A systems integrator fits out repair shops and rolling mills, one customer's site at a time. Worn shafts, bearing seats and mill stands are often too heavy to send away, so the repair has to go to them. The integrator needs a mobile laser cladding robot cart: a machine that is pushed up to the work, stands firm, and melts metal powder onto tops, flanks and end faces in programmed tracks.

The halls are dusty and their floors uneven. Each site offers three-phase power, cooling water, argon, compressed air and a two-channel contact on its guard. Operators teach the path standing beside the work, when no beam may be possible. They want to watch the melt while a track is laid, to keep two powders ready, and to change the parts that spatter wears out on site with hand tools. Some customers will fit a tool of their own, which needs compressed air and four signal lines near the wrist.

| Need | Target or limit |
|---|---|
| Yearly volume | 40 |
| Payload at the tool flange | 20 kg, centred up to 100 mm ahead of the flange |
| Tool flange | ISO 9409-1-50-4-M6 |
| Work reached, nozzle pointing down | 1,000 mm ahead of the cart, 400 to 1,200 mm above the floor |
| Beam power on the work | at least 5 kW |
| Heated spot | 3.5 to 5 mm |
| Powder feed, each powder | 5 to 70 g/min, 3 hours between fills |
| Repeatability of a track | 0.3 mm |
| Supply | 400 V three-phase, IEC 60309 63 A connector, 25 kW at most |
| Size when moved | 1,100 mm wide, 2,250 mm high; 2,500 mm long without the arm |
| Mass | 1,000 kg at most |
| Floor unevenness | 50 mm |

---

**Reaching a shaft from a cart**

The work lies a metre ahead, and its flanks and end faces need a tilted nozzle. A mast with a sliding ram could cover the distance. But the ram would be over a metre long, would run back into the cabinets when drawn in, and would still need a wrist. A six-axis arm does both jobs and folds.

The lowest work sets its size. The shoulder stands 1,444 mm above the floor, and the links are 825 and 625 mm. With the nozzle down, its tip hangs 246 mm below the flange's axis and 21 mm above the work. For work at 400 mm the wrist is therefore at 667 mm, 777 mm below the shoulder. √(1,450² − 777²) = 1,224 mm, plus 150 mm of shoulder offset and 172 mm from wrist to beam, less the 377 mm that the arm stands behind the front edge, gives 1,169 mm.

**Keeping the cart on its feet**

The shoulder drive can put 2,000 Nm into the cart. With the casters swivelled inward, the wheels stand 225 mm from the centre line, so 800 kg × 9.81 × 0.225 m = 1,770 Nm, and the cart can lift. Ballast for twice the torque would bring it to 4,000 / (9.81 × 0.225) = 1,800 kg, far over the limit. On a fixed wide base, the same margin needs the wheels 4,000 / (800 × 9.81) = 0.51 m from the centre line. That puts the casters' pivots 1,110 mm apart, over the 1,100 mm limit for the whole cart.

So two beams swing out from the front corners, each with a screw jack 800 mm from its hinge. With the beams square and the centre of mass 1 m back, the tipping line from foot to rear wheel lies 0.63 m away: 800 × 9.81 × 0.63 = 4,900 Nm. Folded back along the sides, the feet reach 495 mm from the centre. In that state the arm could still lift the cart, so before release it needs switches that free its drives only with both beams out and both feet loaded. How to sense the load on a foot that turns on its screw has still to be worked out, and the switches need safety inputs of their own, because the relay's three input pairs are taken.

The beams are 50 × 150 × 5 mm box tube. Half the cart's weight on one foot bends the beam at its hinge by 3.9 kN × 0.8 m = 3,120 Nm. With the sleeve's holes taken out, the section modulus is about 35,600 mm³, which gives 88 MPa in S235. Disc springs under the hinge pin's nut hold a beam where it is left.

**What goes where on the cart**

The arm stands at the front. Controller, laser and chiller fill the space beneath and behind it, and the feeders stand on the middle cabinet. Carrying the laser on the arm is out of the question: the source weighs 70 kg against a payload of 20.

The laser draws 18 kW and emits 6, so 12 kW becomes heat. Taking that away with air 15 K warmer would need 12,000 / (1.2 × 1,005 × 15) = 0.66 m³/s, or 2,400 m³/h of mill dust. A 15 kW water-to-water cooler uses the site's water instead, and a small filtered fan vents the cabinet.

The frame is sawn S235 tube, welded. The skins are 2 mm sheet, laser cut and bent, which needs no tools of their own at 40 a year. Welding distorts the 25 mm arm plate, so its seat is milled afterwards and masked from the powder coat. A ground 7 mm plate passes through the deck, so that the three M20 clamp neither sheet nor paint.

**Four hollow joints**

Waist, shoulder, elbow and roll each get a cartridge: hollow reducer, frameless motor, brake and encoder round a standing cable tube. Cables outside would snag on the work. The cartridges are built on the bench and screwed into their castings.

Estimated link masses of 60, 35, 21 and 9 kg, with 20 kg at the flange, ask about 1,250 Nm of the shoulder at full stretch. A spring cylinder on a 48 mm crank takes off at most 3 kN × 0.048 m = 144 Nm, leaving some 1,100. The 3 kW motor gives 9.55 Nm × 125 × 0.85 = 1,015 Nm continuously, and the drive peaks at 2,000. The brake holds 20 × 125 = 2,500 Nm. The elbow needs about 300 Nm and has 400; the roll axis needs 41 for the payload and has 80. The waist turns about a vertical axis and works mainly against inertia. The controller holds every arm motor to 3,000 rpm, at which these torques are reckoned, so the shoulder turns at 144° a second at most; at 200° its motor would run at 4,170 rpm.

At the shoulder's output, eight M12 at 60 kN on a 55 mm radius hold 8 × 60 × 0.055 × 0.15 = 4.0 kNm by friction. Hardened washers spread their load on the aluminium.

Base and shoulder are grey iron, because their weight hardly loads the drives. Upper arm, elbow and forearm are A356, because theirs does. All are sand cast: 40 a year justifies patterns but not dies, and cores form the hollow sections. Seats and joint faces are milled.

**A wrist too small for cartridges**

The smallest cartridge is 134 mm across and 131 mm long. Laid across the 140 mm fork, it would leave no room for the flange's bearings. Two 400 W servos therefore sit in the forearm and drive through spur gears and hypoid sets, 60:1 for bend and 40:1 for the flange; a mitre pair turns the corner to the flange.

The payload's centre is 210 mm from the bend axis: 20 × 9.81 × 0.21 = 41 Nm, against 1.3 × 60 × 0.7 = 55 Nm. Spur backlash of 0.19 mm at 12.5 mm radius, divided by 60, moves the spot 0.08 mm at 318 mm from the bend axis; divided by 40, it moves it 0.10 mm at 273 mm from the flange's. Play in the hypoid and mitre meshes adds to this undivided: 0.033 mm at the mitre gears' 30 mm radius already moves the spot 0.3 mm. To hold the spur gears' backlash, dowel holes and gear seats are cut in one set-up. Fork and tilt housing are milled from 6061.

**Beam, powder and a view of the melt**

A straight head leaves no place for a camera on the beam's axis. Folding the beam at a dichroic mirror lets the camera look down through it. The 26.7 mm beam passes lenses with 34 mm clear. The 200 mm lens focuses 31 mm above the work, so the spot is 26.7 × 31 / 200 = 4.1 mm.

Spatter ends on a cover glass in a drawer held by two M3 screws. The nozzle's copper and brass cones unscrew, while the powder ring stays on the head with its pipes. Head blocks are milled in anodised aluminium and tubes turned in bare aluminium, with an O-ring or gasket at the joints of the optics chamber.

Each powder has a hopper and a metering disc. The groove, 12 × 0.6 mm on a 42 mm radius, holds 1.9 cm³, or 8.4 g of steel powder a turn; at 10 rpm that is 84 g/min. The hopper holds about 4.2 litres, or 18 kg.

**Cables, hoses and the fibre**

Motor cables, four signal lines and a 4 mm air hose run inside the arm. For a customer's own tool, lines and air end on the forearm, 280 and 200 mm behind the wrist's axis. At the roll axis, 570 mm of free length has to take up the ±270° twist. That is 474° a metre: before release, cables and hose must be rated for it, or the swing cut. The fibre may not bend under R200, so it cannot turn inside the elbow. It runs outside in a conduit with powder, gas, water and camera lead, and is clipped to the right-hand side for travel.

**No beam while teaching**

The laser's relay closes only in automatic mode, with the guard shut, the laser key on and reset pressed. It switches two contactors in series, the laser's own interlock and the feeders. In teach mode the arm moves at 250 mm/s at most, and only while the enabling switch is held.

**Assembly and service**

The welded body is coated, then gets casters, beams and jacks. Controller, laser and chiller slide in through the open back. Waist cartridge, shoulder and base are joined on the bench and lowered onto two dowels; upper arm, elbow, forearm and wrist follow, then the head. Eight M5 screws, one of them in a clip of the hose set, free the rear cowl for service; its cables and hoses are undone as well.

**Check against the brief**

- **Payload:** missed at full stretch. Elbow and wrist carry 20 kg continuously. At full stretch the shoulder is about a tenth over its rated torque, though well under its peak. Before release for 20 kg it needs a spring cylinder that pulls 6 kN there, which takes off 288 Nm and leaves some 960. That is only a twentieth under the rating, so the links must be weighed first, and crank, pins and bearing checked for the new cylinder's greatest pull. With the cladding head, about 7 kg, the present cylinder leaves some 890 Nm.
- **Tool flange:** met, four M6 on a 50 mm circle, a 31.5 mm recess and a 6 mm pin hole.
- **Reach:** met, 1,169 mm at the lowest work.
- **Beam power:** to be tested; 6 kW at the source leaves 1 kW for losses.
- **Spot:** met, 4.1 mm.
- **Powder:** met by calculation, 4 to 84 g/min and 4.3 hours at 70 g/min.
- **Repeatability:** not shown. Hypoid and mitre play must be limited and added in before release, then a track tested.
- **Supply:** the IEC 60309 63 A inlet is fitted, but 25 kW isn't shown: 18 + 5 + 1.5 + 0.24 = 24.7 kW leaves out the losses of pump motor and power supply. Their inputs must be settled before release, and the controller's draw capped to suit.
- **Size:** met, 990 mm wide with the beams folded and the jacks' bars turned along them, 2,003 mm high and under 2,200 mm long.
- **Mass:** about 800 kg, an estimate to be weighed; full hoppers add 36 kg.
- **Floor:** met for firm standing. The jacks wind 100 mm below level and 210 mm above.

Some weak spots stay open. The rear stays on braked casters, so the jacks cannot level the whole cart; the buyer has yet to say whether the rear needs jacks too. The driven axes end at the controller's limits, without hard stops. That cannot stay, because an overrun could crush whoever teaches beside the arm: before release, waist, shoulder and elbow need fixed stops that halt it at full load and speed, which means altered patterns and perhaps less swing. The model still lacks these stops, the switches on beams and feet, and the 6 kN spring cylinder. Focus tube and window block have no water cooling; their heat at 6 kW is still to be worked out, and water ways added if they run too hot.

design.py (build123d, millimetres) builds the pieces and their assembly, and ends with product, the parts list, where each made piece names the folder of its shop programs. Its other words: bodies: what moves as one, the first standing still; joins: how the copies of a body hold; joints: a tree, each at 0 in the pose drawn; stops: copies that meet at the end of a range; loops: pins that close a linkage; couples: gears, screws, belts and cables; order: each copy with the way it comes from, and how far; show: about six seconds of the product at work; bends: pressed aside as the other moves; yearly: how many are made in a year; spec: the ratings, loads, sizes and flows of such a product; drives: what moves each axis; tools: tool points with their payload; harnesses: wires and cables with their ends, holds and runs, cut to length. Part 1 of 6:

FILE: design.py
"""Mobile laser cladding cart: a closed six-axis arm, cladding head, twin powder feeder and two outriggers."""
import functools
import math
from bisect import bisect
from collections import defaultdict
from contextlib import contextmanager
from itertools import accumulate
from types import SimpleNamespace as Sizes

from build123d import *


# ---------------------------------------------------------------- Sizes: axes and pose
ARM_Y, DECK_Z, SEAT_T, SEAT_D, SEAT_SKIM = 377, 890, 7, 400, 1
SHOULDER_OUT, SHOULDER_UP, UPPER_ARM, FOREARM, FLANGE_OUT = 150, 550, 825, 625, 110
POSE = {"waist": -9, "shoulder": 63.5, "elbow": 49, "roll": 0, "bend": -22.5, "flange": 0}
LIMITS = {"waist": (-160, 160), "shoulder": (-137.5, 137.5), "elbow": (-150, 150), "roll": (-270, 270), "bend": (-105, 120), "flange": (-270, 270)}

# ---------------------------------------------------------------- Sizes: screws and fits
PITCH = {3: 0.5, 4: 0.7, 5: 0.8, 6: 1, 8: 1.25, 10: 1.5, 12: 1.75, 16: 2, 20: 2.5}
CLEAR = {3: 3.4, 4: 4.5, 5: 5.5, 6: 6.6, 8: 9, 10: 11, 12: 13.5, 16: 17.5, 20: 22}
HEAD_D = {3: 5.5, 4: 7, 5: 8.5, 6: 10, 8: 13, 10: 16, 12: 18, 16: 24, 20: 30}
KEY = {3: 2.5, 4: 3, 5: 4, 6: 5, 8: 6, 10: 8, 12: 10, 16: 14, 20: 17}
SEAT_PLAY, SHIM, WASHER = 0.04, 0.5, {6: (6.4, 12, 1.6), 8: (8.4, 16, 1.6), 12: (13, 24, 2.5), 16: (17, 30, 3)}      # a shim is picked to suit at assembly
LEAD_IN, PRESS, RING_PRESS, BOND, STOCK, GASKET = 0.5, 0.03, 0.008, 0.05, 4, 1
SQUEEZED, RING_SEAT = 0.85 * GASKET, (30, 1.6)      # a gasket as fitted, and the seat of an O-ring 26 x 2
CLINCH = {4: (5.4, 7.9, 2), 5: (6.4, 8.7, 2), 6: (8.7, 11, 4)}      # hole, body and height of a clinch nut

# ---------------------------------------------------------------- Sizes: joint cartridges, measured back from the output face
PILOT_DEPTH, NOSE_BACK, REGISTER, REDUCER_PLAY = 4, 6, 2, 0.12
LARGE = Sizes(name="Large", gearing="hollow cycloidal reducer with output bearing, size 220, 125:1", ratio=125, reducer_g=21000, watts=3000, brake_nm=20,
              flange=244, flange_z=(20, 40), case=204, length=86, case_bolts=(225, 8, 10), case_screw=35, output=170, output_h=36, out_bolts=(110, 8, 12), pin=(55, 12, 30), seal=190,
              tube=(62, 38), tube_seat=58, tube_out=36, shaft_bore=65, bearing=("6815", 75, 95, 10), rotor=104, stator=(160, 54), can=174, can_bolts=(188, 6, 6),
              brake=(130, 24), brake_bolts=(116, 4, 6), encoder=12, plate=8, plug=24)
MEDIUM = Sizes(name="Medium", gearing="hollow cycloidal reducer with output bearing, size 160, 115:1", ratio=115, reducer_g=6400, watts=1300, brake_nm=8,
               flange=162, flange_z=(13, 26), case=134, length=58, case_bolts=(149, 12, 6), case_screw=25, output=112, output_h=26, out_bolts=(70, 12, 8), pin=(48, 8, 20), seal=126,
               tube=(32, 27), tube_seat=30, tube_out=4, shaft_bore=34, bearing=("6808", 40, 52, 7), rotor=66, stator=(100, 46), can=110, can_bolts=(122, 6, 5),
               brake=(96, 18), brake_bolts=(84, 4, 4), encoder=10, plate=6, plug=20)
SMALL = Sizes(name="Small", gearing="hollow strain wave reducer with crossed roller bearing, size 25, 80:1", ratio=80, reducer_g=2400, watts=500, brake_nm=2,
              flange=134, flange_z=(13, 23), case=110, length=44, case_bolts=(123, 6, 5), case_screw=20, output=90, output_h=20, out_bolts=(64, 6, 6), pin=(36, 6, 16), seal=102,
              tube=(22, 19), tube_seat=20.8, tube_out=4, shaft_bore=24, bearing=("6806", 30, 42, 7), rotor=48, stator=(76, 34), can=86, can_bolts=(98, 4, 4),
              brake=(76, 16), brake_bolts=(66, 4, 4), encoder=10, plate=6, plug=16)
WAIST_FACE, SHOULDER_FACE, ELBOW_FACE, ROLL_FACE = 265, 160, 112, 250      # output faces, along each axis
WAIST_SEAM, SHOULDER_SEAM, ELBOW_SEAM, ROLL_SEAM, SEAM = 280, 175, 95, 240, 1

# ---------------------------------------------------------------- Sizes: castings. Rows: along, across from and to, along the pull from and to, fullness
BARREL_R, ELBOW_R, IRON_WALL, ALLOY_WALL = 143, 90, 10, 9
FOOT_BOLTS, FOOT_DOWELS, FOOT_H, FOOT_SEAT, LUG_R = (336, 3, 20), (276, 2, 10), 45, 26, 22
SOCKET_BACK, SOCKET_Z, SOCKET_PLATE, SOCKET_WINDOW, SOCKET_SCREWS = 172, 78, (160, 112, 6), (122, 84, 12), (146, 96)
LABEL, LABEL_R, LABEL_Z, LABEL_ANGLE, BASE_DRAFT = (60, 46, 0.5), 148.85, 90, -65, 1.31
COLUMN = [(278, -143, 143, -143, 143, 2), (310, -143, 146, -144, 143, 2), (370, -137, 172, -147, 142, 2), (430, -114, 222, -151, 138, 2),
          (490, -68, 260, -150, 130, 2), (550, -10, 268, -138, 112, 2), (610, 50, 240, -100, 80, 2)]
SHOULDER_END, SHOULDER_ROUND, SHOULDER_WINDOW, SHOULDER_COVER_BOLTS = -158, 80, 210, (246, 3, 6)
SHOULDER_COVER = [(146, 0), (132, 78), (96, 122), (31, 143), (-18, 139), (-79, 120), (-126, 87), (-166, 0)]
ARM_HUBS, ARM_CROWN, ARM_SLANT, ARM_ROUND, ARM_BEVEL, ARM_WALL, ARM_FLANGE = (140.5, 89), 304, 6.5, 75, 21, 11, 10      # the upper arm's flanks are tangent to both hubs
ARM_BELLY = [(-160, 146, 156), (0, 146, 134), (100, 146, 118), (200, 146, 108), (340, 146, 104), (420, 140, 102), (560, 117, 95), (700, 96, 88), (770, 90.5, 87), (830, 90.5, 98), (930, 90.5, 110)]      # along, face, half width
ARM_WINDOW, ARM_COVER, ARM_COVER_H, COVER_WALL, COVER_SEAT = (96, 45), (110, 59), 18, 7, 4
ARM_COVER_CROWN = [(-STOCK, -0.4), (2.5, 0), (7.5, 8), (11.5, 16), (14.5, 25), (16.3, 34), (17, 44)]      # height and inset: the cover carries on the arm's rounding
HUB_WALL, ELBOW_WALL, ROLL_WALL, CRANK_R, BALANCER_Y, BALANCER_Z = 20, 12, 10, 48, 217, 480
ELBOW = [(-140, -80, 58, -80, 52, 3.2), (-132, -96, 75, -102, 70, 3.7), (-110, -106, 86, -122, 79, 4), (-40, -106, 90, -136, 82, 3.3), (40, -100, 88, -136, 82, 2.5),
         (110, -91, 84, -110, 81, 2.2), (180, -82, 80, -85, 80, 2.1), (243, -79, 79, -79, 79, 2)]
ELBOW_WINDOW, ELBOW_COVER_SCREWS = (180, 124, 52, 4), [(114, 0), (-92, 74), (-92, -70)]
ELBOW_COVER = [(-3, 1, 0), (10, 0.925, 1), (21, 0.81, 3), (29, 0.63, 6), (33, 0.4, 10)]      # height, scale of the rim, and shift toward the top
ELBOW_COVER_ROOM = [(-4, 0.92, 0), (7, 0.86, 1), (16, 0.76, 3), (23, 0.6, 6), (26, 0.42, 9)]
WRIST_BACK = 105
FOREARM_ROWS = [(237, -79, 79, -79, 79, 2), (275, -78, 78, -78, 78, 2), (360, -71, 76, -77, 77, 3), (450, -60, 66, -74, 74, 4.5), (524, -55, 55, -71, 71, 8)]
MOTOR_PLATE, MOTOR_PLATE_T, FOREARM_MOUTH = (72, 124, 12), 14, (66, 118, 10)
WRIST_SCREWS, WRIST_GRIP = (92, 24), 19.5      # four axial M8 between the fork's cheeks
POST, LONG_POST = (8, 50), 150      # the posts that the harness is tied to
ARM_POSTS, BASE_POST, FOREARM_POST, BASE_FLANGE = [(-52, 215, 135), (-44, 175, 400), (-36, 150, 580), (-12, 132, 755)], (-84, 14), (-40, -10), 14
BASE_EARTH, ARM_EARTH, FOREARM_EARTH = (-84, -20), (10, 128, 680), (-21, 36)      # earth studs
CRANK_T, CRANK_BOLTS, CRANK_BEARING, PLUG_ANGLE = 14, (49, 6, 6), ("6812", 60, 78, 10), 60
ANCHOR = Sizes(bore=136, d=146, flange=11, gap=3, floor=6, bolts=(162, 6, 6), window=34)      # the cup that holds the balancer's tube

# ---------------------------------------------------------------- Sizes: wrist, from its centre
FORK_R, FORK_HALF, GAP_HALF, GAP_BACK, TILT_R, NOSE, NOSE_CAP_T, NOSE_SCREWS = 62, 70, 35, 77, 40, 88, 9, 54
TILT_HALF, NOSE_BORE, SIDE_BORE, NOSE_BEARINGS, FAR_BEARING = GAP_HALF - 1, 62, 67, (41, 76), -10
CAGE = Sizes(foot=2, room=(61, 16, 32.5), window=4, bolts=57, angles=(-15, 55, 125, 195), grip=27.5)      # the hollow trunnion's body
WRIST_MOTOR_AT, PINION_AT, WRIST_MOTOR_BOLTS, WRIST_MOTOR_L = (3, 30), (18, 50), (63, 4, 4), 140
SPUR_MODULE, SPUR_TEETH, SPUR_WIDTH, SPUR_BACKLASH, GEAR_ROOM = 1, 25, 9, 0.08, 15
PINION_SEAT, THRUST_BEARING, NEEDLE_BEARING, NEEDLE_FRONT = GEAR_ROOM - WRIST_BACK, ("3201", 12, 32, 15.9), (14, 22, 16), -45
RING_PROUD = 0.2      # of the outer ring under its thrust plate; a ring that is 0.12 narrow is still clamped
SPUR_BORE, SPUR_PLAY, SPUR_Z = 9, 0.03, PINION_SEAT - 1 - SPUR_WIDTH
PINION_KEY_Z = SPUR_Z + SPUR_WIDTH / 2
MOTOR_KEY_Z = -WRIST_BACK - MOTOR_PLATE_T - PINION_KEY_Z
CHEEK_KEEPERS, THRUST_SCREWS, THRUST_PLATE_T = (80, 4, 4), [(-3, 54), (39.5, 50), (30, 32)], 4      # over the outer rings, against the gears' thrust
KEYWAY, KEY_SEAT, KEY_L = (3, 5.9), 2.7, 6      # DIN 6885: width, and the floors in hub and shaft from the axis
BEND_RATIO, FLANGE_RATIO, WHEEL_BOLTS, CROSS_BOLTS, WHEEL_SEAT, WHEEL_ROOM, CHEEK_BEARING = 60, 40, (30, 6, 6), (36, 6, 6), 54, 93, ("6811", 55, 72, 9)
CHEEK_FLOOR = GAP_HALF + CHEEK_BEARING[3]
MITRE_MODULE, MITRE_TEETH, MITRE_BORE, MITRE_FLAT, MITRE_Z, NOSE_FLOOR = 3, 20, 20, 8, (20, 33), 18
CHEEK_COVER, CHEEK_COVER_BOLTS = (110, 3), (101, 4, 3)
PLATE_SCREWS, PLATE_DOWELS, PLATE_GRIP = [(-27, -30), (-27, 30), (14, 0)], [(-28, -45), (-28, 45)], 7
TOOL_BOLTS, TOOL_RECESS, TOOL_D = (50, 4, 6), 31.5, 63      # ISO 9409-1-50-4-M6

# ---------------------------------------------------------------- Sizes: cladding head, from where the beam is folded
HEAD_RIGHT, HEAD_UP, ADAPTER_T, BRACKET_T = 56, 16, 8, 14
MIRROR_BLOCK, CAMERA_BLOCK, SPIGOT, TUBE_SPIGOT, SPIGOT_L, CARRIER_D = (74, 80, 92), 54, 36, 44, 3.5, 52
LENS_D, LENS_EDGE, APERTURE, LENS_THREAD, LENS_RING_T = 37, 4, 34, (38, 0.75), 3      # for a beam of 26.7
MIRROR, MIRROR_T, CLIP_T, CLIP_LAP, CLIP_BEND, CLIP_SCREWS = (36, 54, 17.5), 5, 0.8, 1.5, 0.3, [(-21.5, 0), (21.5, 0)]
CORD, CORD_SEAT = 1.5, (4, 1.15)      # the O-ring at each joint of the optics
SPACER_L, COLLIMATOR_L, FOCUS_L, WINDOW_L, CENTRING_L, NECK_L, CAMERA_L = 26, 44, 42, 28, 40, 24, 58
SIDE_TIES, LOWER_TIES, UPPER_TIES, BRACKET_SCREWS, CARRIER_BOLTS = (28, 60), (54, 40), (40, 40), (20, 60), (59, 4, 3)
WATER_WAY, POWDER_R, POWDER_LEAN, POWDER_PIPE, INLET_L, RING_Z = 31, 26, 29, 77, 25, -41
COLLIMATOR_SEAT, FOCUS_SEAT, FOCUS_THREAD = 16, 36, 24      # the beam's focus lies 31 mm above the powder's, for a spot of 4 mm
DRAWER, DRAWER_Z, DRAWER_L, DRAWER_SCREWS, WINDOW_BLOCK, WINDOW_BORE = (46, 12, 5.5), 17, 60, [(-28, 0), (28, 0)], (88, 80, 10), 28
GLASS, GLASS_SEAL, SEAL_PROUD = (34, 2), (30, 3), 0.2      # the beam is 21 across here
CENTRING, HOLDER_L, DOVETAIL, CENTRING_Z = 1, 10, (44, 48), 15      # the nozzle's travel each way
BRACKET_DOWEL_X, BLEED_SCREWS, SIDE_COVER_SCREWS = 24, (24, 20), (24, 34)

# ---------------------------------------------------------------- Sizes: powder feeders, from the cabinet's top
FEEDER_X, FEEDER_Y, GROOVE_R, HOPPER_D = 147, 1120, 42, 140
GROOVE, GAS_PORT = (12, 0.6), (-55, 0)      # 8.4 g of steel powder a turn: 4 to 84 g/min
POT_H, POT_LID_TOP, TUBE_FOOT, TUBE_TOP, RING_TOP, HOPPER_TOP = 34, 64, 124, 448, 504, 518
POT_BOLTS, GEARMOTOR_BOLTS, STIRRER_PINS = (180, 4, 6), (38, 4, 4), (190, 270, 350)
DISC_SEAT, SHAFT_FLAT, FILL_PORT = 20, 4, (0, 46)
SEAL_SEAT, SEAL_SHOULDER, FLAT_FROM = (2.5, 8.5), 18, 10.8      # from a gearmotor's face: its spigot holds the seal on a shoulder, with the lip 3.3 short of the flat
FEEDER_BEAM = (184, 60, 6)      # the channel under both feeders

# ---------------------------------------------------------------- Sizes: cart
HALF, SKIRT_HALF, ROOF_HALF, SKIN, TRAY_T = 375, 325, 305, 2, 3
RAIL, RAIL_Z, FLOOR_Z, KNEE_Z, HOOD_Z, EAVE_Z, ROOF_Z, NOSE_R = 60, 210, 243, 380, 1275, 1430, 1500, 45
HOOD_Y, REAR_Y, BACK_Y, PARTITION_Y = 890, 1290, 1988, 1327
POST_X, POST_Y, CROSS_RAIL_Y, ARM_PLATE, ARM_PLATE_Y = 274, (123, 690), (690, 1330), (620, 640, 25), 400
BULGE = [(BACK_Y + SKIN, 500), (2092, 620), (BACK_Y + SKIN, EAVE_Z - 6)]
CHEEK_SCREWS = [(1600, 1400), (1950, 1400), (1950, 910), (1950, 430)]
CASTER_X, CASTER_Y, CASTER_H, CASTER_BOLTS, WHEEL_D, TRAIL = 270, (85, 1903), 165, (80, 105), 125, 45
CASTER_TURNS = {"front left": 172, "front right": 72, "rear left": 100, "rear right": 90}
HINGE_X, HINGE_Y, BEAM_Z, BEAM_SECTION, OUTRIGGER, LUG_T, CLEVIS_BOLTS = 430, 63, 525, (50, 150, 5), 800, 12, (40, 206)
HINGE_PLATE_T, LUG_GAP, BAR_D = 20, 1, 14
OUTRIGGERS = {"left": Sizes(side=-1, swing=(89, 290), turn=203, bar=95, out=60), "right": Sizes(side=1, swing=(-110, 91), turn=-14, bar=14, out=-104)}
SLEEVE_D, SLEEVE_Z, JACK_D, JACK_PITCH, JACK_THREAD, JACK_TOP, JACK_STROKE, FOOT_D, BAR_L = 60, (395, 615), 36, 6, (174, 690), 756, 210, 130, 360
DOOR_GAP, HINGE_IN, LOCK_IN, CAM_Z = 3.5, (9.5, 9), 38, -14.6
FRONT_HINGES, DOOR_RIB, DOOR_RIB_Z, DOOR_RIB_IN, JAMB_Z = (420, 610, 800), 20, (388, 832), (36, 100), (645, 860)
ROOF_PLUGS = [(-272, 1370), (-262, 1320), (-228, 1355), (-218, 1318)]
TOWER_AT, ARM_CABLE_AT, PENDANT_CABLE_AT, FEEDER_LEAD_Y = (-276, 1500), (150, 842), (335, 842), 1262
DECK_SCREWS = [(-105, 183), (-245, 395)]
GRIP_X, GRIP_Y, GRIP_SPAN, GRIP_H = 335, 1000, 128, 40
BUTTON_X, BUTTON_Z, MAINS_AT, MAINS_SCREWS = {"Stop button": 15, "Mode switch": -40, "Reset button": -90, "Key switch": -140}, 1464, (-300, 436), 77      # on the back
MAIN_SWITCH_AT, VENTS, FILTER_MAT = (310, 130), [(x, 80 + 24 * k) for k in range(14) for x in (-130, 130)], (504, 346, 10)      # on the back's slope
BACK_PORTS = {"argon": (285, 410, 16), "plant flow": (330, 470, 22), "plant return": (285, 470, 22), "guard": (80, 1464, 16)}      # x, z, thread
HEAD_PORTS = {"fibre": (315, 1250, 50), "water flow": (315, 1176, 16), "water return": (315, 1147, 16), "shield gas": (315, 1118, 16), "camera": (315, 1088, 16)}      # x, y, thread
FAN, FAN_Y, FAN_SCREWS = (120, 38), 820, 105
BOARD, BOARD_HOLES, BOARD_AT = (120, 80, 1.6), (110, 70), (200, 1310)
TIE_RAIL, TIE_SLOT, TIE_PITCH = (30, 4), (8, 10, 1), 20
TIE_RAILS = {"front": (1010, 800, 90), "middle": (1325, 843, 90), "feeder": (1305, 1215, 90), "roof": (1540, 1400, 0), "rear": (1790, 1400, 0)}      # y, z, tilt

# ---------------------------------------------------------------- Sizes: hose set, stowed round the right-hand doors
CONDUIT_D, CLIP_H, CLIP_SEAT, SPLITTER_L, SPLITTER_OUTLETS, Y_PIECE_H, AIR_UNION_L = 31, 25, 4, 66, (18, 4), 40, 12
EAVE_CLIPS, SKIRT_CLIPS, WALL_CLIPS = [(1560, 0), (1760, 0)], [(1680, 0), (1290, 0)], [(1045, 570), (1045, 900)]
CHEEK_CLIP, EAVE_CLIP_TURN, SPLITTER_AT, AIR_INLET_AT = CHEEK_SCREWS[2], -45, (1005, 1090), (40, 32)
TWIN_CLIP_AT, TWIN_SEATS, PLUG_D = (1235, 1230), [(-16, 12), (16, 12)], 15      # for the return hose's union and the camera's plug

# ================================================================ Features
PIECES, FEATURES = {}, []
X, Y, Z = Vector(1, 0, 0), Vector(0, 1, 0), Vector(0, 0, 1)
STEEL, SHEET_STEEL, SHAFT_STEEL, ALLOY, CAST_ALLOY, SHEET_ALLOY = "mild steel S235", "steel DC01", "steel C45", "aluminium 6061-T6", "aluminium A356", "aluminium 5052-H32"
TEMPERED = "alloy steel 42CrMo4"      # bar bought quenched and tempered
YELLOW, OCHRE, GREY, SLATE = "#f4b829 paint", "#cfa214 paint", "#d3dbde paint", "#7f8f96 paint"
BLACK, RED, SILVER = "#17171c anodised", "#c22a45 anodised", "aluminium"


def piece(name, **entry):
    """Lists a piece in the parts list. Its shape is built once and keeps its machined features for the programs."""
    def listed(build):
        PIECES[name] = entry

        @functools.cache
        def shape():
            FEATURES.clear()
            part = build()
            shape.features = list(FEATURES)
            threads = [t for f in FEATURES for t in getattr(f, "threads", []) if "bought" in entry or f.kind == "thread"]
            if threads:
                entry["threads"] = threads
            return part
        shape.title, shape.entry = name, entry
        return shape
    return listed


def made(name, material, finish, **more):
    return piece(name, folder=name.lower().replace(" ", "_"), material=material, finish=finish, **more)


def bought(name, what, finish, grams, material="steel", **more):
    return piece(name, bought=what, finish=finish, grams=grams, material=material, **more)


def note(kind, **sizes):
    FEATURES.append(Sizes(kind=kind, **sizes))


def xyz(v):
    return [round(c, 4) for c in Vector(v)]


def on(normal, x=0, y=0, z=0):
    """The plane through a point that looks along an axis. Its own x is X, or Y on a plane that looks along X."""
    return Plane((x, y, z), x_dir=Y if abs(normal.X) > 0.99 else X, z_dir=normal)


def polar(r, degrees):
    return r * math.cos(math.radians(degrees)), r * math.sin(math.radians(degrees))


def circle_of(bolts, start=0):
    """The points of a bolt circle (diameter, count, ...)."""
    return [polar(bolts[0] / 2, start + 360 * k / bolts[1]) for k in range(bolts[1])]


def corners(w, h, x=0, y=0):
    return [(x + i * w / 2, y + j * h / 2) for i in (-1, 1) for j in (-1, 1)]


def both_sides(x, y):
    return [(x, -y), (x, y)]


def outline(points):
    """A sketch through corners (x, y) or (x, y, radius)."""
    flat = [p[:2] for p in points]
    clockwise = sum(a[0] * b[1] - a[1] * b[0] for a, b in zip(flat, flat[1:] + flat[:1])) < 0
    with BuildSketch() as sketch:
        Polygon(*(flat[::-1] if clockwise else flat), align=None)
        for x, y, radius in (p for p in points if len(p) == 3):
            fillet(sketch.vertices().sort_by_distance((x, y, 0))[0], radius)
    return sketch.sketch.face()


def oblong(w, h, r=0, x=0, y=0):
    with BuildSketch() as sketch:
        with Locations((x, y)):
            RectangleRounded(w, h, r) if r else Rectangle(w, h)
    return sketch.sketch.face()


def disc(d, x=0, y=0):
    with BuildSketch() as sketch:
        with Locations((x, y)):
            Circle(d / 2)
    return sketch.sketch.face()


def hexagon(across):
    return outline([polar(across / math.sqrt(3), 60 * k) for k in range(6)])


def link_outline(r0, r1, length):
    """Two round ends on the x axis, joined by their tangents."""
    lean = math.degrees(math.acos((r0 - r1) / length))
    (ax, ay), (bx, by) = polar(r0, lean), polar(r1, lean)
    with BuildSketch() as sketch:
        with BuildLine():
            ThreePointArc((ax, ay), (-r0, 0), (ax, -ay))
            Line((ax, -ay), (length + bx, -by))
            ThreePointArc((length + bx, -by), (length + r1, 0), (length + bx, by))
            Line((length + bx, by), (ax, ay))
        make_face()
    return sketch.sketch.face()


def pad(sketch, z0, z1, plane=Plane.XY, mode=Mode.ADD, taper=0):
    extrude(plane.offset(z0) * sketch, z1 - z0, dir=plane.z_dir, taper=taper, mode=mode)


def cut(sketch, z0, z1, plane=Plane.XY):
    pad(sketch, z0, z1, plane, Mode.SUBTRACT)


def pierce(points, d, z0, z1, plane=Plane.XY):
    """Plain round holes."""
    add([Solid.make_cylinder(d / 2, z1 - z0, Plane(plane.from_local_coords((x, y, z0)), z_dir=plane.z_dir)) for x, y in points], mode=Mode.SUBTRACT)


def spin(profile, plane=Plane.XY, mode=Mode.ADD):
    """A revolve of corners (radius, z) about the plane's normal."""
    revolve(plane * (Plane.XZ * outline(profile)), Axis(plane.origin, plane.z_dir), mode=mode)


def steps(*rows):
    """The corners of a stepped diameter, from rows (diameter, from, to)."""
    return [(d / 2, z) for d, z0, z1 in rows for z in (z0, z1)]


def turned(outside, inside=None, edge=LEAD_IN):
    """A lathe piece between two lines of corners (radius, z), z rising. Every square outer corner gets its lead-in."""
    inside = inside or [(0, outside[0][1]), (0, outside[-1][1])]
    ring, profile = [Vector(p) for p in outside + inside[::-1]], []
    for a, b, c in zip(ring[-1:] + ring, ring, ring[1:] + ring[:1]):
        before, after = (b - a).normalized(), (c - b).normalized()
        square = edge and b.X > 0 and before.cross(after).Z > 0.99 and min((b - a).length, (c - b).length) > 2.4 * edge
        profile += [b - before * edge, b + after * edge] if square else [b]
    profile = [(round(p.X, 4), round(p.Y, 4)) for p in profile]
    spin(profile)
    note("turn", profile=profile)


def thread(d, pitch, z0, z1, male=True, plane=Plane.XY):
    """A thread that starts at z0."""
    ends = [xyz(plane.from_local_coords((0, 0, z))) for z in (z0, z1)]
    note("thread", d=d, pitch=pitch, z0=z0, z1=z1, male=male, threads=[{"male": male, "d": d, "pitch": pitch, "from": ends[0], "to": ends[1]}])


def holes(plane, points, d, depth, blind=False, tap=0, tap_depth=0, sink=None, ream=False, above=0, pitch=0):
    """Drilled holes down from a plane. sink: the diameter of a counterbore that ends on the plane and begins `above` it."""
    point = 0.3 * d * blind
    profile = [(0, above)] + (steps((sink, above, 0)) if sink else [])
    top = 0 if sink else above
    profile += steps((tap, top, -tap_depth)) + steps((d, -tap_depth, -depth)) * blind if tap else steps((d, top, -depth))
    drill = Solid.revolve(Plane.XZ * outline(profile + [(0, -depth - point)]), 360, Axis.Z)
    add([plane.location * Pos(x, y) * drill for x, y in points], mode=Mode.SUBTRACT)
    mouths = [plane.from_local_coords((x, y, 0)) for x, y in points]
    threads = [{"male": False, "d": tap, "pitch": pitch, "from": xyz(m), "to": xyz(m - plane.z_dir * tap_depth)} for m in mouths if tap]
    note("holes", plane=plane, mouths=mouths, d=d, depth=depth, blind=blind, tap=tap, tap_depth=tap_depth, sink=sink, ream=ream, above=above, pitch=pitch, threads=threads)


def tapped(plane, points, m, depth, blind=True, pitch=0, **more):
    pitch = pitch or PITCH[m]
    holes(plane, points, round(m - pitch + 0.01, 1), depth + 3 * pitch * blind, blind, m, depth, pitch=pitch, **more)


def spot_faced(plane, points, d, above):
    pierce(points, d, 0, above, plane)
    note("holes", plane=plane, mouths=[plane.from_local_coords(p) for p in points], sink=d, above=above, depth=0)


def faced(plane, sketch, stock=STOCK + 2, cored=0):
    """A machined face: all that stands on the plane within the sketch goes."""
    cut(sketch, 0, stock, plane)
    note("face", plane=plane, sketch=sketch, stock=stock, cored=cored)


def pocket(plane, sketch, depth, through=False, island=None, lead=0):
    cut(sketch - island if island else sketch, -depth, 0, plane)
    if lead:
        pad(sketch, -lead, 0, plane, Mode.SUBTRACT, taper=-45)
    note("pocket", plane=plane, sketch=sketch, depth=depth, through=through, island=island, cored=0, lead=lead, fit=False)


def bore(plane, d, depth, cored=0, lead=LEAD_IN, through=False, x=0, y=0, fit=False):
    """A flat-bottomed round seat with its lead-in; cored: the hole that is there before; fit: it is bored to size though it has no room for a lead-in."""
    mouth = [(d / 2 + lead, 0), (d / 2, -lead)] if lead else [(d / 2, 0)]
    spin([(0, 0), *mouth, (d / 2, -depth), (0, -depth)], Plane(plane.location * Pos(x, y)), Mode.SUBTRACT)
    note("pocket", plane=plane, sketch=disc(d, x, y), depth=depth, through=through, island=None, cored=cored, lead=lead, fit=fit or lead)


def slab(sketch, z0, z1, plane=Plane.XY, edge=0):
    """The body of a milled piece, with an edge radius round both faces."""
    solid = Solid.extrude(plane.offset(z0) * sketch, plane.z_dir * (z1 - z0))
    add(solid.fillet(edge, solid.faces().filter_by(plane).edges()) if edge else solid)
    note("slab", plane=plane, sketch=sketch, z0=z0, z1=z1, edge=edge)


def groove(d, top, z0, z1):
    """A turned groove from the diameter `top` to d."""
    inside = d > top
    spin(steps((d, z0, z1), (top + (-3 if inside else 1), z1, z0)), mode=Mode.SUBTRACT)
    note("groove", d=d, top=top, z0=z0, z1=z1, inside=inside)


def ring(outside, inside, z0, z1):
    spin(steps((outside, z0, z1), (inside, z1, z0)))


def box_tube(w, h, wall, length, mitre=0):
    """A sawn length of box section along X."""
    pad(oblong(w, h, 1.5 * wall) - oblong(w - 2 * wall, h - 2 * wall, 0.5 * wall), -length / 2 - w * bool(mitre), length / 2 + w * bool(mitre), on(X))
    for end in (-1, 1) if mitre else ():
        split(bisect_by=Plane((end * length / 2, 0, 0), z_dir=(end, 1, 0)), keep=Keep.BOTTOM)
    note("saw", section={"type": "box", "w": w, "h": h, "wall": wall, "r": 1.5 * wall}, length=length, mitre=mitre)


def beside(path, t):
    """The line that runs t to the left of a path."""
    ways = [(Vector(b[:2]) - Vector(a[:2])).normalized() for a, b in zip(path, path[1:])]
    return [tuple(Vector(p[:2]) + Z.cross(a + b) * (t / (1 + a.dot(b))))[:2] for p, a, b in zip(path, ways[:1] + ways, ways + ways[-1:])]


def folded(path, t=SKIN):
    """The section of a bent sheet that lies to the left of a path. The inner radius is 1.25 t unless a corner gives its own."""
    near, far = [p[:2] for p in path], beside(path, t)
    for k in range(1, len(path) - 1):
        a, b, c = (Vector(p[:2]) for p in path[k - 1:k + 2])
        left, radius = (b - a).cross(c - b).Z > 0, path[k][2] if len(path[k]) > 2 else 1.25 * t
        near[k], far[k] = (*near[k], radius + t * left), (*far[k], radius + t * (not left))
    return outline(near + far[::-1])


def section(x, y0, y1, z0, z1, n):
    """A casting's outline across X, widest at z = 0; n is 2 for an ellipse and 6 for nearly square. Full sections lean in, for draft."""
    y, half, edges = (y0 + y1) / 2, (y1 - y0) / 2, []
    for high in (z1, z0):
        lean = math.tan(math.radians(1.5)) * abs(high) * min(n - 2, 1)
        turns = [k * math.pi / 200 for k in range(201)]
        rise = [math.sin(t) ** (2 / n) if 0 < k < 200 else 0 for k, t in enumerate(turns)]
        fine = [(y + (half - lean * r) * math.copysign(abs(math.cos(t)) ** (2 / n), math.cos(t)), high * r) for t, r in zip(turns, rise)]
        run = [0, *accumulate(math.dist(a, b) for a, b in zip(fine, fine[1:]))]
        spots = [(bisect(run, run[-1] * k / 12) - 1, run[-1] * k / 12) for k in range(1, 12)]
        between = [[a + (b - a) * (s - run[i]) / (run[i + 1] - run[i]) for a, b in zip(fine[i], fine[i + 1])] for i, s in spots]
        ways = [Vector(0, -lean, way * high).normalized() * (run[-1] / 12) for way in (1, -1)]
        edges.append(Edge.make_spline([Vector(x, *p) for p in (fine[0], *between, fine[-1])], ways, parameters=list(range(13)), scale=False))
    return Wire(edges)


def even(rows, count=16):
    """Rows at even steps, on curves through the given ones that never overshoot them."""
    gaps = [math.hypot(b[0] - a[0], max(abs(v - u) for u, v in zip(a[1:5], b[1:5]))) for a, b in zip(rows, rows[1:])]
    rates = [[(v - u) / h for u, v in zip(a, b)] for a, b, h in zip(rows, rows[1:], gaps)]
    slopes = [rates[0], *([2 * p * q / (p + q) if p * q > 0 else 0 for p, q in zip(a, b)] for a, b in zip(rates, rates[1:])), rates[-1]]
    out = []
    for i in range(count):
        s, k = i * sum(gaps) / (count - 1), 0
        while k < len(gaps) - 1 and s > gaps[k]:
            s, k = s - gaps[k], k + 1
        t, h = s / gaps[k], gaps[k]
        out.append([(1 + 2 * t) * (1 - t) ** 2 * a + t * (1 - t) ** 2 * h * p + t * t * (3 - 2 * t) * b + t * t * (t - 1) * h * q
                    for a, b, p, q in zip(rows[k], rows[k + 1], slopes[k], slopes[k + 1])])
    return out


def body(rows, pull, wall=0):
    """A smooth solid along Z through rows, or with a wall the room inside it."""
    frame = Plane((0, 0, 0), x_dir=Z, z_dir=pull)
    return Solid.make_loft([frame * section(x, y0 + wall, y1 - wall, z0 + wall, z1 - wall, n) for x, y0, y1, z0, z1, n in even(rows)])


# ================================================================ Arm: castings and covers
SHOULDER_AXIS = on(Y, SHOULDER_OUT, 0, SHOULDER_UP)
SHOULDER_LID = Plane((SHOULDER_OUT, -52, SHOULDER_UP + 27), x_dir=(0, -1, -1), z_dir=(0, -1, 1))
ARM_TOP = Plane(Pos(0, ARM_CROWN, 0) * Rot(ARM_SLANT, 0, 0) * Plane((0, 0, 8.5), x_dir=Z, z_dir=Y).location)
ARM_LID = ARM_TOP.offset(-ARM_COVER_H)
ARM_LID_LENGTH = round(UPPER_ARM / math.cos(math.radians(ARM_SLANT)))
ARM_RIM = [(cover + window) / 2 for cover, window in zip(ARM_COVER, ARM_WINDOW)]
ARM_LID_SCREWS = [(-ARM_RIM[0], 0), (ARM_LID_LENGTH + ARM_RIM[1], 0)] + [at for s in range(15, ARM_LID_LENGTH, 190) for at in both_sides(s, ARM_RIM[0] + (ARM_RIM[1] - ARM_RIM[0]) * s / ARM_LID_LENGTH)]
LIFTING_POINT = Plane((-67.7, 159.1, UPPER_ARM + 50.8), z_dir=(-0.75, 0.34, 0.57))
ELBOW_LID = Plane(Pos(-15, -76, -28) * Rot(0, 0, -15) * Rot(16, 0, 0) * Plane((0, 0, 0), x_dir=Z, z_dir=-Y).location)
SOCKET_FACE = on(-X, -SOCKET_BACK, 0, SOCKET_Z)
WRIST_FACE, FOREARM_FLOOR, WRIST_DOWELS = FOREARM - WRIST_BACK, ROLL_FACE + ROLL_WALL, circle_of((WRIST_SCREWS[0], 2))
USER_PAD = on(-X, -76, 0, 0)
USER_PORTS = [(0, -345), (0, -425)]
SADDLE_PADS = [on(Y * side, x, side * y, z) for side in (-1, 1) for x, y, z in ((-32, 77, 320), (-42, 74, 435))]      # for the hose set's clips
ARM_SADDLES = [Plane((-x, y, z), x_dir=Z, z_dir=-X) for x, y, z in ((131, 194, 260), (108, 156, 620))]
ARM_PLUG = on(X, 126, 204, 213)


def cartridge_seat(size, output, mouth, ring):
    """The seat of a joint cartridge behind its output plane; mouth: where the casting ends, from that plane."""
    seat = output.offset(-size.flange_z[1])
    bore(output.offset(mouth), size.flange + 3, mouth + size.flange_z[1], cored=size.case - 10)
    bore(seat, size.case + REDUCER_PLAY, ring, cored=size.case - 10, through=True)
    _, count, m = size.case_bolts
    tapped(seat, circle_of(size.case_bolts, 180 / count), m, size.case_screw + size.flange_z[0] - size.flange_z[1] + PITCH[m] + 1)


def output_seat(size, output, mouth, wall, passage, open_behind=True):
    """The face that a reducer's output is dowelled and screwed to. The plane looks at the reducer; mouth: how far the casting reaches over it."""
    if mouth > PILOT_DEPTH:
        bore(output.offset(mouth), size.flange + 3, mouth - PILOT_DEPTH)
    bore(output.offset(PILOT_DEPTH), size.output + REDUCER_PLAY, PILOT_DEPTH)
    bore(output, passage, wall + 5, through=True)
    _, count, m = size.out_bolts
    holes(output, circle_of(size.out_bolts, 180 / count), CLEAR[m], wall)
    holes(output, [(-size.pin[0], 0)], size.pin[1], wall + 5, ream=True)
    if open_behind:
        spot_faced(-output.offset(-wall), circle_of(size.out_bolts, 180 / count), WASHER[m][1] + 1, 5)


def draft_end(plane):
    """Ends a casting at a plane, with draft to both sides of the parting; the plane's x is the pull."""
    cut(outline([(-150, -3), (0, 0), (150, -3), (150, 60), (-150, 60)]), -1000, 1000, Plane(plane.origin, x_dir=plane.x_dir, z_dir=-plane.y_dir))


@functools.cache
def base_skin():
    with BuildPart() as skin:
        spin([(0, -STOCK), (151, -STOCK), (145.5, 236), (143.5, 240), (142.5, WAIST_SEAM + 3), (0, WAIST_SEAM + 3)])
        for k in range(FOOT_BOLTS[1]):
            lug = Plane.XY.rotated((0, 0, 120 * k))
            loft([lug.offset(-STOCK) * link_outline(138, LUG_R + 2, FOOT_BOLTS[0] / 2), lug.offset(FOOT_H) * link_outline(136, LUG_R, FOOT_BOLTS[0] / 2)])
        loft([on(Z, z=-STOCK) * oblong(98, SOCKET_PLATE[0] + 22, 12, 44 - SOCKET_BACK), on(Z, z=145) * oblong(92, SOCKET_PLATE[0] + 14, 8, 44 - SOCKET_BACK)])      # socket box
    return skin.part


@functools.cache
def base_room():
    ceiling = WAIST_FACE - HUB_WALL - 3
    with BuildPart() as room:
        spin([(0, -5), (122, -5), (122, BASE_FLANGE), (140, 26, 8), (135, ceiling, 25), (31, ceiling), (31, WAIST_SEAM + 5), (0, WAIST_SEAM + 5)])
        cut(oblong(72, 64, 12, BASE_POST[0] - 24), -5, BASE_FLANGE)      # lug for the tie post and the earth stud
        pad(oblong(SOCKET_WINDOW[0] + 4, SOCKET_WINDOW[1] + 8, 12), -70, -14, SOCKET_FACE)
    return room.part


@made("Base", "cast iron", YELLOW)
def make_base():
    with BuildPart() as base:
        add(base_skin())
        add(base_room(), mode=Mode.SUBTRACT)
        faced(on(-Z), disc(410), cored=130)
        faced(on(Z, z=WAIST_SEAM - SEAM), disc(300))
        output_seat(LARGE, on(Z, z=WAIST_FACE), WAIST_SEAM - SEAM - WAIST_FACE, HUB_WALL, 70)
        tapped(on(-Z), [(x, -y) for x, y in (BASE_POST, BASE_EARTH)], 5, BASE_FLANGE, blind=False)
        holes(on(-Z), circle_of(FOOT_DOWELS, 90), FOOT_DOWELS[2], 14, blind=True, ream=True)
        holes(on(-Z), circle_of(FOOT_BOLTS), CLEAR[FOOT_BOLTS[2]], FOOT_H)
        spot_faced(on(Z, z=FOOT_SEAT), circle_of(FOOT_BOLTS), 33, FOOT_H - FOOT_SEAT)
        faced(SOCKET_FACE, oblong(192, 170), 8)
        pocket(SOCKET_FACE, oblong(*SOCKET_WINDOW), 16, through=True)
        tapped(SOCKET_FACE, corners(*SOCKET_SCREWS), 5, 10)
    return base.part


@functools.cache
def shoulder_skin():
    with BuildPart() as skin:
        spin([(0, SHOULDER_END), (BARREL_R - 1, SHOULDER_END, SHOULDER_ROUND), (BARREL_R + 2.5, 0), (BARREL_R + 0.5, 98), (BARREL_R - 1, 101),
              (BARREL_R - 2.5, SHOULDER_SEAM + 3), (0, SHOULDER_SEAM + 3)], SHOULDER_AXIS)
        add(body(COLUMN, Y))
    return skin.part


@functools.cache
def shoulder_room():
    seat = WAIST_FACE + LARGE.flange_z[1]
    with BuildPart() as room:
        add(body(COLUMN, Y, IRON_WALL + 1))
        split(bisect_by=on(Z, z=seat + 28), keep=Keep.TOP)
        cut(disc(276), 80, 200, SHOULDER_AXIS)
        spin([(0, SHOULDER_END + IRON_WALL), (133, SHOULDER_END + IRON_WALL, SHOULDER_ROUND - IRON_WALL), (133, 92, 8), (98, 92), (98, 124), (119, 124), (119, 180), (0, 180)], SHOULDER_AXIS)
        split(bisect_by=SHOULDER_LID.offset(-16), keep=Keep.BOTTOM)
        spin([(0, 270), (119, 270), (119, seat - STOCK), (98, seat - STOCK), (98, seat + 35), (0, seat + 35)])
        pad(disc(SHOULDER_WINDOW - 10), -20, STOCK + 2, SHOULDER_LID)
    return room.part


@made("Shoulder", "cast iron", YELLOW)
def make_shoulder():
    with BuildPart() as shoulder:
        add(shoulder_skin())
        split(bisect_by=SHOULDER_LID.offset(STOCK), keep=Keep.BOTTOM)
        add(shoulder_room(), mode=Mode.SUBTRACT)
        faced(on(-Z, z=WAIST_SEAM + SEAM), disc(300), cored=230)
        cartridge_seat(LARGE, on(-Z, z=WAIST_FACE), WAIST_FACE - WAIST_SEAM - SEAM, 30)
        faced(SHOULDER_AXIS.offset(SHOULDER_SEAM - SEAM), disc(300), cored=230)
        cartridge_seat(LARGE, SHOULDER_AXIS.offset(SHOULDER_FACE), SHOULDER_SEAM - SEAM - SHOULDER_FACE, 30)
        faced(SHOULDER_LID, disc(380), cored=SHOULDER_WINDOW - 10)
        bore(SHOULDER_LID, SHOULDER_WINDOW, 17, cored=SHOULDER_WINDOW - 10, through=True)
        tapped(SHOULDER_LID, circle_of(SHOULDER_COVER_BOLTS), 6, 10)
    return shoulder.part


def egg(factor=1.0):
    """The outline of the shoulder's cover."""
    half = [(x * factor, y * factor) for x, y in SHOULDER_COVER]
    with BuildSketch() as sketch:
        with BuildLine():
            Spline(*half, *[(x, -y) for x, y in half[-2:0:-1]], periodic=True)
        make_face()
    return sketch.sketch.face()


@functools.cache
def shoulder_cover_skin():
    with BuildPart() as skin:
        loft([on(Z, z=z) * egg(factor) for z, factor in ((-3, 1), (12, 0.95), (26, 0.87), (36, 0.78), (40, 0.68))])
    return skin.part


@functools.cache
def shoulder_cover_room():
    with BuildPart() as room:
        loft([on(Z, z=z) * egg(factor) for z, factor in ((-4, 0.93), (11, 0.89), (24, 0.82), (33, 0.72))])
        for x, y in circle_of(SHOULDER_COVER_BOLTS):
            spin([(0, -5), (12, -5), (15, 40), (0, 40)], on(Z, x, y), Mode.SUBTRACT)
    return room.part


@made("Shoulder cover", CAST_ALLOY, YELLOW)
def make_shoulder_cover():
    with BuildPart() as cover:
        add(shoulder_cover_skin())
        add(shoulder_cover_room(), mode=Mode.SUBTRACT)
        faced(on(-Z), disc(340), cored=200)
        holes(on(Z, z=11), circle_of(SHOULDER_COVER_BOLTS), CLEAR[6], 11, sink=14, above=30)
    return cover.part


@functools.cache
def arm_blank(wall=0):
    """The upper arm and its cover as one rounded link, or with a wall the room inside it."""
    with BuildPart() as blank:
        pad(link_outline(*(r - wall for r in ARM_HUBS), UPPER_ARM), 70, 340, Plane((0, 0, 0), x_dir=Z, z_dir=Y))
        split(bisect_by=ARM_TOP.offset(-wall), keep=Keep.BOTTOM)
        fillet(blank.faces().sort_by(Axis.Y)[-1].edges(), ARM_ROUND - wall)
    return blank.part


def arm_belly(wall=0):
    """All that lies outward of the upper arm's inner face, which has a bevel along each edge and draft to both sides."""
    reach = 260 * math.tan(math.radians(ARM_BEVEL))

    def across(y, half):
        edge = y + half * math.tan(math.radians(1.5))
        return outline([(0, y, 900), (half, edge, 22 - wall), (half + reach, edge + 260), (-half - reach, edge + 260), (-half, edge, 22 - wall)])
    return Solid.make_loft([(on(Z, z=z) * across(y + wall, half - 0.7 * wall)).outer_wire() for z, y, half in even(ARM_BELLY)])


@functools.cache
def arm_scoop():
    """The hollow in which the inner face blends into the hub, round the shoulder's barrel."""
    with BuildPart() as scoop:
        spin([(0, 120), (250, 126), (250, 143), (170, 158, 90), (BARREL_R, SHOULDER_SEAM - 3), (98, SHOULDER_SEAM - 3, 3), (97, 152), (0, 152)], on(Y))
    return scoop.part


@functools.cache
def upper_arm_skin():
    with BuildPart() as skin:
        add(arm_blank())
        add(arm_belly(), mode=Mode.INTERSECT)
        draft_end(Plane(ARM_LID.offset(5).origin, x_dir=X, z_dir=ARM_LID.z_dir))
        for seat in ARM_SADDLES:
            spin([(0, -22), (24, -22), (10, 2), (0, 2)], seat)
    return skin.part


@functools.cache
def upper_arm_room():
    with BuildPart() as room:
        add(arm_blank(ARM_WALL))
        add(arm_belly(ARM_WALL), mode=Mode.INTERSECT)
        spin([(0, 140), (290, 142), (176, 168, 60), (146, SHOULDER_SEAM + 12, 20), (0, SHOULDER_FACE + HUB_WALL + 2)], on(Y), Mode.SUBTRACT)
        spin([(0, 85), (125, 85), (ELBOW_R, ELBOW_FACE + 14, 10), (0, ELBOW_FACE + 14)], on(Y, z=UPPER_ARM), Mode.SUBTRACT)
        spin([(0, 110), (26, 110), (17, BALANCER_Y - 4), (0, BALANCER_Y - 4)], on(Y, z=BALANCER_Z), Mode.SUBTRACT)      # the balancer's boss and its rib
        cut(oblong(130, 24, 0, 65), 110, 188, on(Y, z=BALANCER_Z))
        for x, y, z in [*ARM_POSTS, ARM_EARTH]:
            spin([(0, -50), (10, -50), (7, 3), (0, 3)], on(Y, x, y, z), Mode.SUBTRACT)
        split(bisect_by=ARM_LID.offset(-ARM_FLANGE), keep=Keep.BOTTOM)
        pad(link_outline(*ARM_WINDOW, ARM_LID_LENGTH), -20, 6, ARM_LID)
    return room.part


@made("Upper arm", CAST_ALLOY, YELLOW)
def make_upper_arm():
    with BuildPart() as arm:
        add(upper_arm_skin())
        add([arm_scoop(), upper_arm_room()], mode=Mode.SUBTRACT)
        faced(ARM_LID, link_outline(150, 100, ARM_LID_LENGTH))
        faced(on(-Y, y=SHOULDER_FACE - PILOT_DEPTH), disc(210))
        pocket(on(-Y, y=SHOULDER_FACE - PILOT_DEPTH), disc(2 * BARREL_R + 4), SHOULDER_SEAM + SEAM - SHOULDER_FACE + PILOT_DEPTH, island=disc(190))
        output_seat(LARGE, on(-Y, y=SHOULDER_FACE), PILOT_DEPTH, HUB_WALL, 72)
        bore(on(-Y, y=SHOULDER_FACE), CRANK_BEARING[2] - PRESS, HUB_WALL, cored=72)
        faced(on(-Y, y=ELBOW_SEAM + SEAM, z=UPPER_ARM), oblong(200, 240, 0, 0, -20), 6)
        output_seat(MEDIUM, on(-Y, y=ELBOW_FACE, z=UPPER_ARM), ELBOW_FACE - ELBOW_SEAM - SEAM, ELBOW_WALL, 40)
        tapped(ARM_LID, ARM_LID_SCREWS, 5, ARM_FLANGE, blind=False)
        tapped(on(Y, y=BALANCER_Y - 7, z=BALANCER_Z), [(0, 0)], 12, 24, sink=40, above=4)
        for at in [*ARM_POSTS, ARM_EARTH]:
            spot_faced(on(Y, *at), [(0, 0)], 22, 4)
        for at in [*ARM_POSTS, ARM_EARTH]:
            tapped(on(Y, *at), [(0, 0)], 5, 8)
        tapped(LIFTING_POINT, [(0, 0)], 12, 14, blind=False)
        tapped(ARM_PLUG, [(0, 0)], 8, 14, blind=False, sink=16, above=3)
        for seat in ARM_SADDLES:
            tapped(seat, [(0, 0)], 5, 8, sink=26, above=3)
    return arm.part


@functools.cache
def arm_cover_skin():
    with BuildPart() as skin:
        loft([on(Z, z=z) * link_outline(*(r - inset for r in ARM_COVER), ARM_LID_LENGTH) for z, inset in ARM_COVER_CROWN], ruled=True)
    return skin.part

@functools.cache
def arm_cover_room():
    with BuildPart() as room:
        pad(link_outline(*ARM_WINDOW, ARM_LID_LENGTH), -STOCK - 1, ARM_COVER_H - GASKET - COVER_WALL, taper=50)
    return room.part


@made("Arm cover", CAST_ALLOY, YELLOW)
def make_arm_cover():
    with BuildPart() as cover:
        add(arm_cover_skin())
        add(arm_cover_room(), mode=Mode.SUBTRACT)
        faced(on(-Z), link_outline(*(r + 5 for r in ARM_COVER), ARM_LID_LENGTH))
        holes(on(Z, z=COVER_SEAT), ARM_LID_SCREWS, CLEAR[5], COVER_SEAT, sink=11, above=8)
    return cover.part


@functools.cache
def elbow_skin():
    with BuildPart() as skin:
        add(body(ELBOW, Y))
        spin([(0, 5), (ELBOW_R + 1, 5), (ELBOW_R - 1, ELBOW_SEAM + 3), (0, ELBOW_SEAM + 3)], on(Y))
        split(bisect_by=ELBOW_LID.offset(3), keep=Keep.BOTTOM)
        draft_end(Plane((0, 0, ELBOW[0][0] + 0.5), x_dir=Y, z_dir=-Z))
    return skin.part


@functools.cache
def elbow_room():
    with BuildPart() as room:
        add(body([(ELBOW[1][0] + 3, *ELBOW[1][1:]), *ELBOW[2:]], Y, ALLOY_WALL))
        split(bisect_by=on(Z, z=209), keep=Keep.BOTTOM)
        split(bisect_by=ELBOW_LID.offset(-11), keep=Keep.BOTTOM)
        spin([(0, 8), (ELBOW_R - 12, 8), (ELBOW_R - 10, 67, 8), (0, 67)], on(Y))
        cut(disc(168), 67, 100, on(Y))
        pad(disc(MEDIUM.case - 8), 40, ELBOW_SEAM + 5, on(Y))
        pad(disc(SMALL.case - 8), 200, ROLL_SEAM + 5)
    return room.part


@made("Elbow", CAST_ALLOY, YELLOW)
def make_elbow():
    with BuildPart() as elbow:
        add(elbow_skin())
        add(elbow_room(), mode=Mode.SUBTRACT)
        faced(on(Z, z=ROLL_SEAM - SEAM), disc(170), cored=96)
        cartridge_seat(SMALL, on(Z, z=ROLL_FACE), ROLL_SEAM - SEAM - ROLL_FACE, 19)
        faced(on(Y, y=ELBOW_SEAM - SEAM), disc(190), cored=120)
        cartridge_seat(MEDIUM, on(Y, y=ELBOW_FACE), ELBOW_SEAM - SEAM - ELBOW_FACE, 26)
        faced(ELBOW_LID, oblong(310, 220, 20, 15))
        pocket(ELBOW_LID, oblong(*ELBOW_WINDOW), 12, through=True)
        tapped(ELBOW_LID, ELBOW_COVER_SCREWS, 5, 10)
    return elbow.part


@functools.cache
def elbow_rim():
    """Points round the elbow's slanted face, with which its cover is flush."""
    rim = ELBOW_LID.to_local_coords(elbow_skin().split(ELBOW_LID, Keep.BOTTOM)).faces().filter_by(Plane.XY)[0].outer_wire()
    return [tuple(rim @ (k / 60))[:2] for k in range(60)]


def elbow_lid(z, factor, shift=0):
    """A section of the elbow's cover."""
    with BuildSketch() as sketch:
        with BuildLine():
            Spline(*[(x * factor, y * factor) for x, y in elbow_rim()[::2]], periodic=True)
        make_face()
    return on(Z, 0, shift, z) * sketch.sketch.face()


@functools.cache
def elbow_cover_skin():
    with BuildPart() as skin:
        loft([elbow_lid(*row) for row in ELBOW_COVER])
    return skin.part


@functools.cache
def elbow_cover_room():
    with BuildPart() as room:
        loft([elbow_lid(*row) for row in ELBOW_COVER_ROOM])
        for x, y in ELBOW_COVER_SCREWS:
            spin([(0, -5), (10, -5), (12, 35), (0, 35)], on(Z, x, y), Mode.SUBTRACT)
    return room.part


@made("Elbow cover", CAST_ALLOY, YELLOW)
def make_elbow_cover():
    with BuildPart() as cover:
        add(elbow_cover_skin())
        add(elbow_cover_room(), mode=Mode.SUBTRACT)
        faced(on(-Z), oblong(290, 220, 20))
        holes(on(Z, z=11), ELBOW_COVER_SCREWS, CLEAR[5], 11, sink=11, above=25)
    return cover.part


@functools.cache
def forearm_skin():
    with BuildPart() as skin:
        add(body(FOREARM_ROWS, Y))
        for x, y in USER_PORTS:
            spin([(0, -22), (20, -22), (16, 2), (0, 3)], Plane(USER_PAD.location * Pos(x, y)))
        for seat in SADDLE_PADS:
            spin([(0, -13), (10, -13), (7, 2), (0, 2)], seat)
    return skin.part


@functools.cache
def forearm_room():
    with BuildPart() as room:
        add(body(FOREARM_ROWS, Y, ALLOY_WALL - 1))
        split(bisect_by=on(Z, z=FOREARM_FLOOR), keep=Keep.TOP)
        split(bisect_by=on(Z, z=WRIST_FACE - 26), keep=Keep.BOTTOM)
        pad(oblong(*FOREARM_MOUTH), WRIST_FACE - 36, WRIST_FACE + 6)
        pad(disc(28), ROLL_SEAM - 6, ROLL_FACE + 20)
    return room.part


@made("Forearm", CAST_ALLOY, YELLOW)
def make_forearm():
    with BuildPart() as forearm:
        add(forearm_skin())
        add(forearm_room(), mode=Mode.SUBTRACT)
        faced(on(-Z, z=ROLL_SEAM + SEAM), disc(170))
        output_seat(SMALL, on(-Z, z=ROLL_FACE), ROLL_FACE - ROLL_SEAM - SEAM, ROLL_WALL, 36, False)
        tapped(on(-Z, z=ROLL_FACE), [(x, -y) for x, y in (FOREARM_POST, FOREARM_EARTH)], 5, FOREARM_FLOOR - ROLL_FACE, blind=False)
        faced(on(Z, z=WRIST_FACE), oblong(120, 150, 10))
        pocket(on(Z, z=WRIST_FACE), oblong(MOTOR_PLATE[0] + 1, MOTOR_PLATE[1] + 1, MOTOR_PLATE[2]), 28)
        tapped(on(Z, z=WRIST_FACE), corners(*WRIST_SCREWS), 8, 17.5)
        holes(on(Z, z=WRIST_FACE), WRIST_DOWELS, 6, 9, blind=True, ream=True)
        tapped(USER_PAD, USER_PORTS[:1], 16, 16, blind=False, pitch=1.5, sink=36, above=4)
        tapped(USER_PAD, USER_PORTS[1:], 8, 24, blind=False, sink=36, above=4)
        for seat in SADDLE_PADS:
            tapped(seat, [(0, 0)], 5, 7, sink=16, above=3)
    return forearm.part


# ================================================================ Standard parts
# Cap screws on the arm are class 12.9. All screws and nuts on the arm and the head go in with thread locker.
@functools.cache
def screw(m, length, standard):
    @piece(f"{ {'ISO4762': 'Cap screw', 'ISO7380': 'Button screw', 'ISO4017': 'Bolt'}[standard]} M{m}x{length}", bought=f"{standard} M{m}x{length}")
    def make():
        with BuildPart() as fastener:
            pad(disc(m), -length, 0)
            if standard == "ISO4017":
                pad(hexagon(HEAD_D[m]), 0, {10: 6.4, 12: 7.5}[m])
            else:
                high, r = (m, HEAD_D[m] / 2) if standard == "ISO4762" else (0.55 * m, 0.95 * m)
                spin([(0, 0), (r, 0), *([(r, 0.9 * m), (0.88 * r, m)] if high == m else [(r, 0.15 * high), (0.8 * r, 0.6 * high), (0.5 * r, high)]), (0, high)])
                cut(hexagon(KEY[m] if high == m else 0.6 * m), 0.45 * high, high)
        return fastener.part
    return make


@functools.cache
def lock_nut(m):
    @bought(f"Lock nut M{m}", f"panel lock nut M{m}x1.5", "zinc steel", m // 2)
    def make():
        with BuildPart() as nut:
            pad(hexagon(m + 5) - disc(m), 0, 4)
            thread(m, 1.5, 0, 4, male=False)
        return nut.part
    return make


@functools.cache
def dowel(d, length):
    @piece(f"Dowel {d}x{length}", bought=f"ISO2338 {d}x{length}")
    def make():
        with BuildPart() as pin:
            turned(steps((d, 0, length)))
        return pin.part
    return make


@bought("Diamond pin", "hardened and ground dowel pin 6 x 16, shank p6, the other end relieved to a diamond", "steel", 3)
def make_diamond_pin():
    """The second pin of a pair: its narrow lands lie across the line to the first, so that their distance may stray by 0.08."""
    with BuildPart() as pin:
        turned(steps((5.97, 0, 8), (6.02, 8, 16)))
        cut(disc(12) - outline([(2.4, 0), (0, 3.8), (-2.4, 0), (0, -3.8)]), 0, 8)
    return pin.part


PIN_PAIR = (dowel(6, 16), make_diamond_pin)


@functools.cache
def bearing(number, d, outside, width, kind="sealed ball bearing"):
    """The outer and the inner ring."""
    what, lip, grams = f"{kind} {number}, {d} x {outside} x {width}", 0.32 * (outside - d), 0.0046 * (outside ** 2 - d ** 2) * width

    @bought(f"Bearing {number} outer", what, "steel", round(0.72 * grams))
    def make_outer():
        with BuildPart() as outer:
            spin(steps((outside, 0, width), (outside - lip, width, width - 0.3), (d + lip + 0.1, width - 0.3, 0.3), (outside - lip, 0.3, 0)))
        return outer.part

    @bought(f"Bearing {number} inner", what, "steel", round(0.28 * grams))
    def make_inner():
        with BuildPart() as inner:
            ring(d + lip, d, 0, width)
        return inner.part
    return make_outer, make_inner


@functools.cache
def lip_seal(d, outside, kind="radial shaft seal"):
    """Its open side, at z = 0, faces the oil or the gas."""
    @bought(f"Lip seal {d}", f"{kind} {d} x {outside} x 6", "black rubber", d // 3, "rubber NBR")
    def make():
        with BuildPart() as seal:
            spin([(outside / 2, 0), (outside / 2, 6), (d / 2 + 1, 6), (d / 2, 2), (d / 2, 1), (d / 2 + 1.5, 1), (d / 2 + 2.5, 4.5), (outside / 2 - 1.5, 4.5), (outside / 2 - 1.5, 0)])
        return seal.part
    return make


@functools.cache
def set_screw(length):
    @piece(f"Set screw M4x{length}", bought=f"ISO4026 M4x{length}")
    def make():
        with BuildPart() as fastener:
            pad(disc(4), -length, 0)
            cut(hexagon(2), -2, 0)
        return fastener.part
    return make


ELBOW_MOUTH, Y_BRANCH = on(X, 15, 0, 7), Plane((0, 0, 26), z_dir=(-1, 0, -0.4)).offset(26)


@bought("Hose fitting", "push-in fitting M8 for 6 mm hose, with thread sealant", "chrome", 9, "brass")
def make_hose_fitting():
    with BuildPart() as fitting:
        spin(steps((8, -5, 0), (11, 0, 13), (9, 13, 16), (4, 16, -5)))
        pad(hexagon(12) - disc(4), 0, 5)
        thread(8, PITCH[8], -5, 0)
    return fitting.part


@bought("Hose elbow", "push-in elbow fitting M8 for 6 mm hose, with thread sealant", "chrome", 12, "brass")
def make_hose_elbow():
    with BuildPart() as fitting:
        spin([(0, -5), *steps((8, -5, 0), (12, 0, 14)), (0, 14)])
        pad(disc(10), -15, 0, ELBOW_MOUTH)
        pierce([(0, 0)], 4, -5, 10)
        pierce([(0, 0)], 3.8, -15, 0, ELBOW_MOUTH)
        thread(8, PITCH[8], -5, 0)
    return fitting.part


@bought("Y-piece", "push-in Y fitting M8 for 6 mm powder hose, with thread sealant", "steel", 22, "stainless steel")
def make_y_piece():
    with BuildPart() as fitting:
        spin([(0, -5), *steps((8, -5, 0), (12, 0, Y_PIECE_H)), (0, Y_PIECE_H)])
        pad(disc(10), -26, 0, Y_BRANCH)
        pierce([(0, 0)], 4, -5, Y_PIECE_H)
        pierce([(0, 0)], 3.8, -26, 0, Y_BRANCH)
        thread(8, PITCH[8], -5, 0)
    return fitting.part
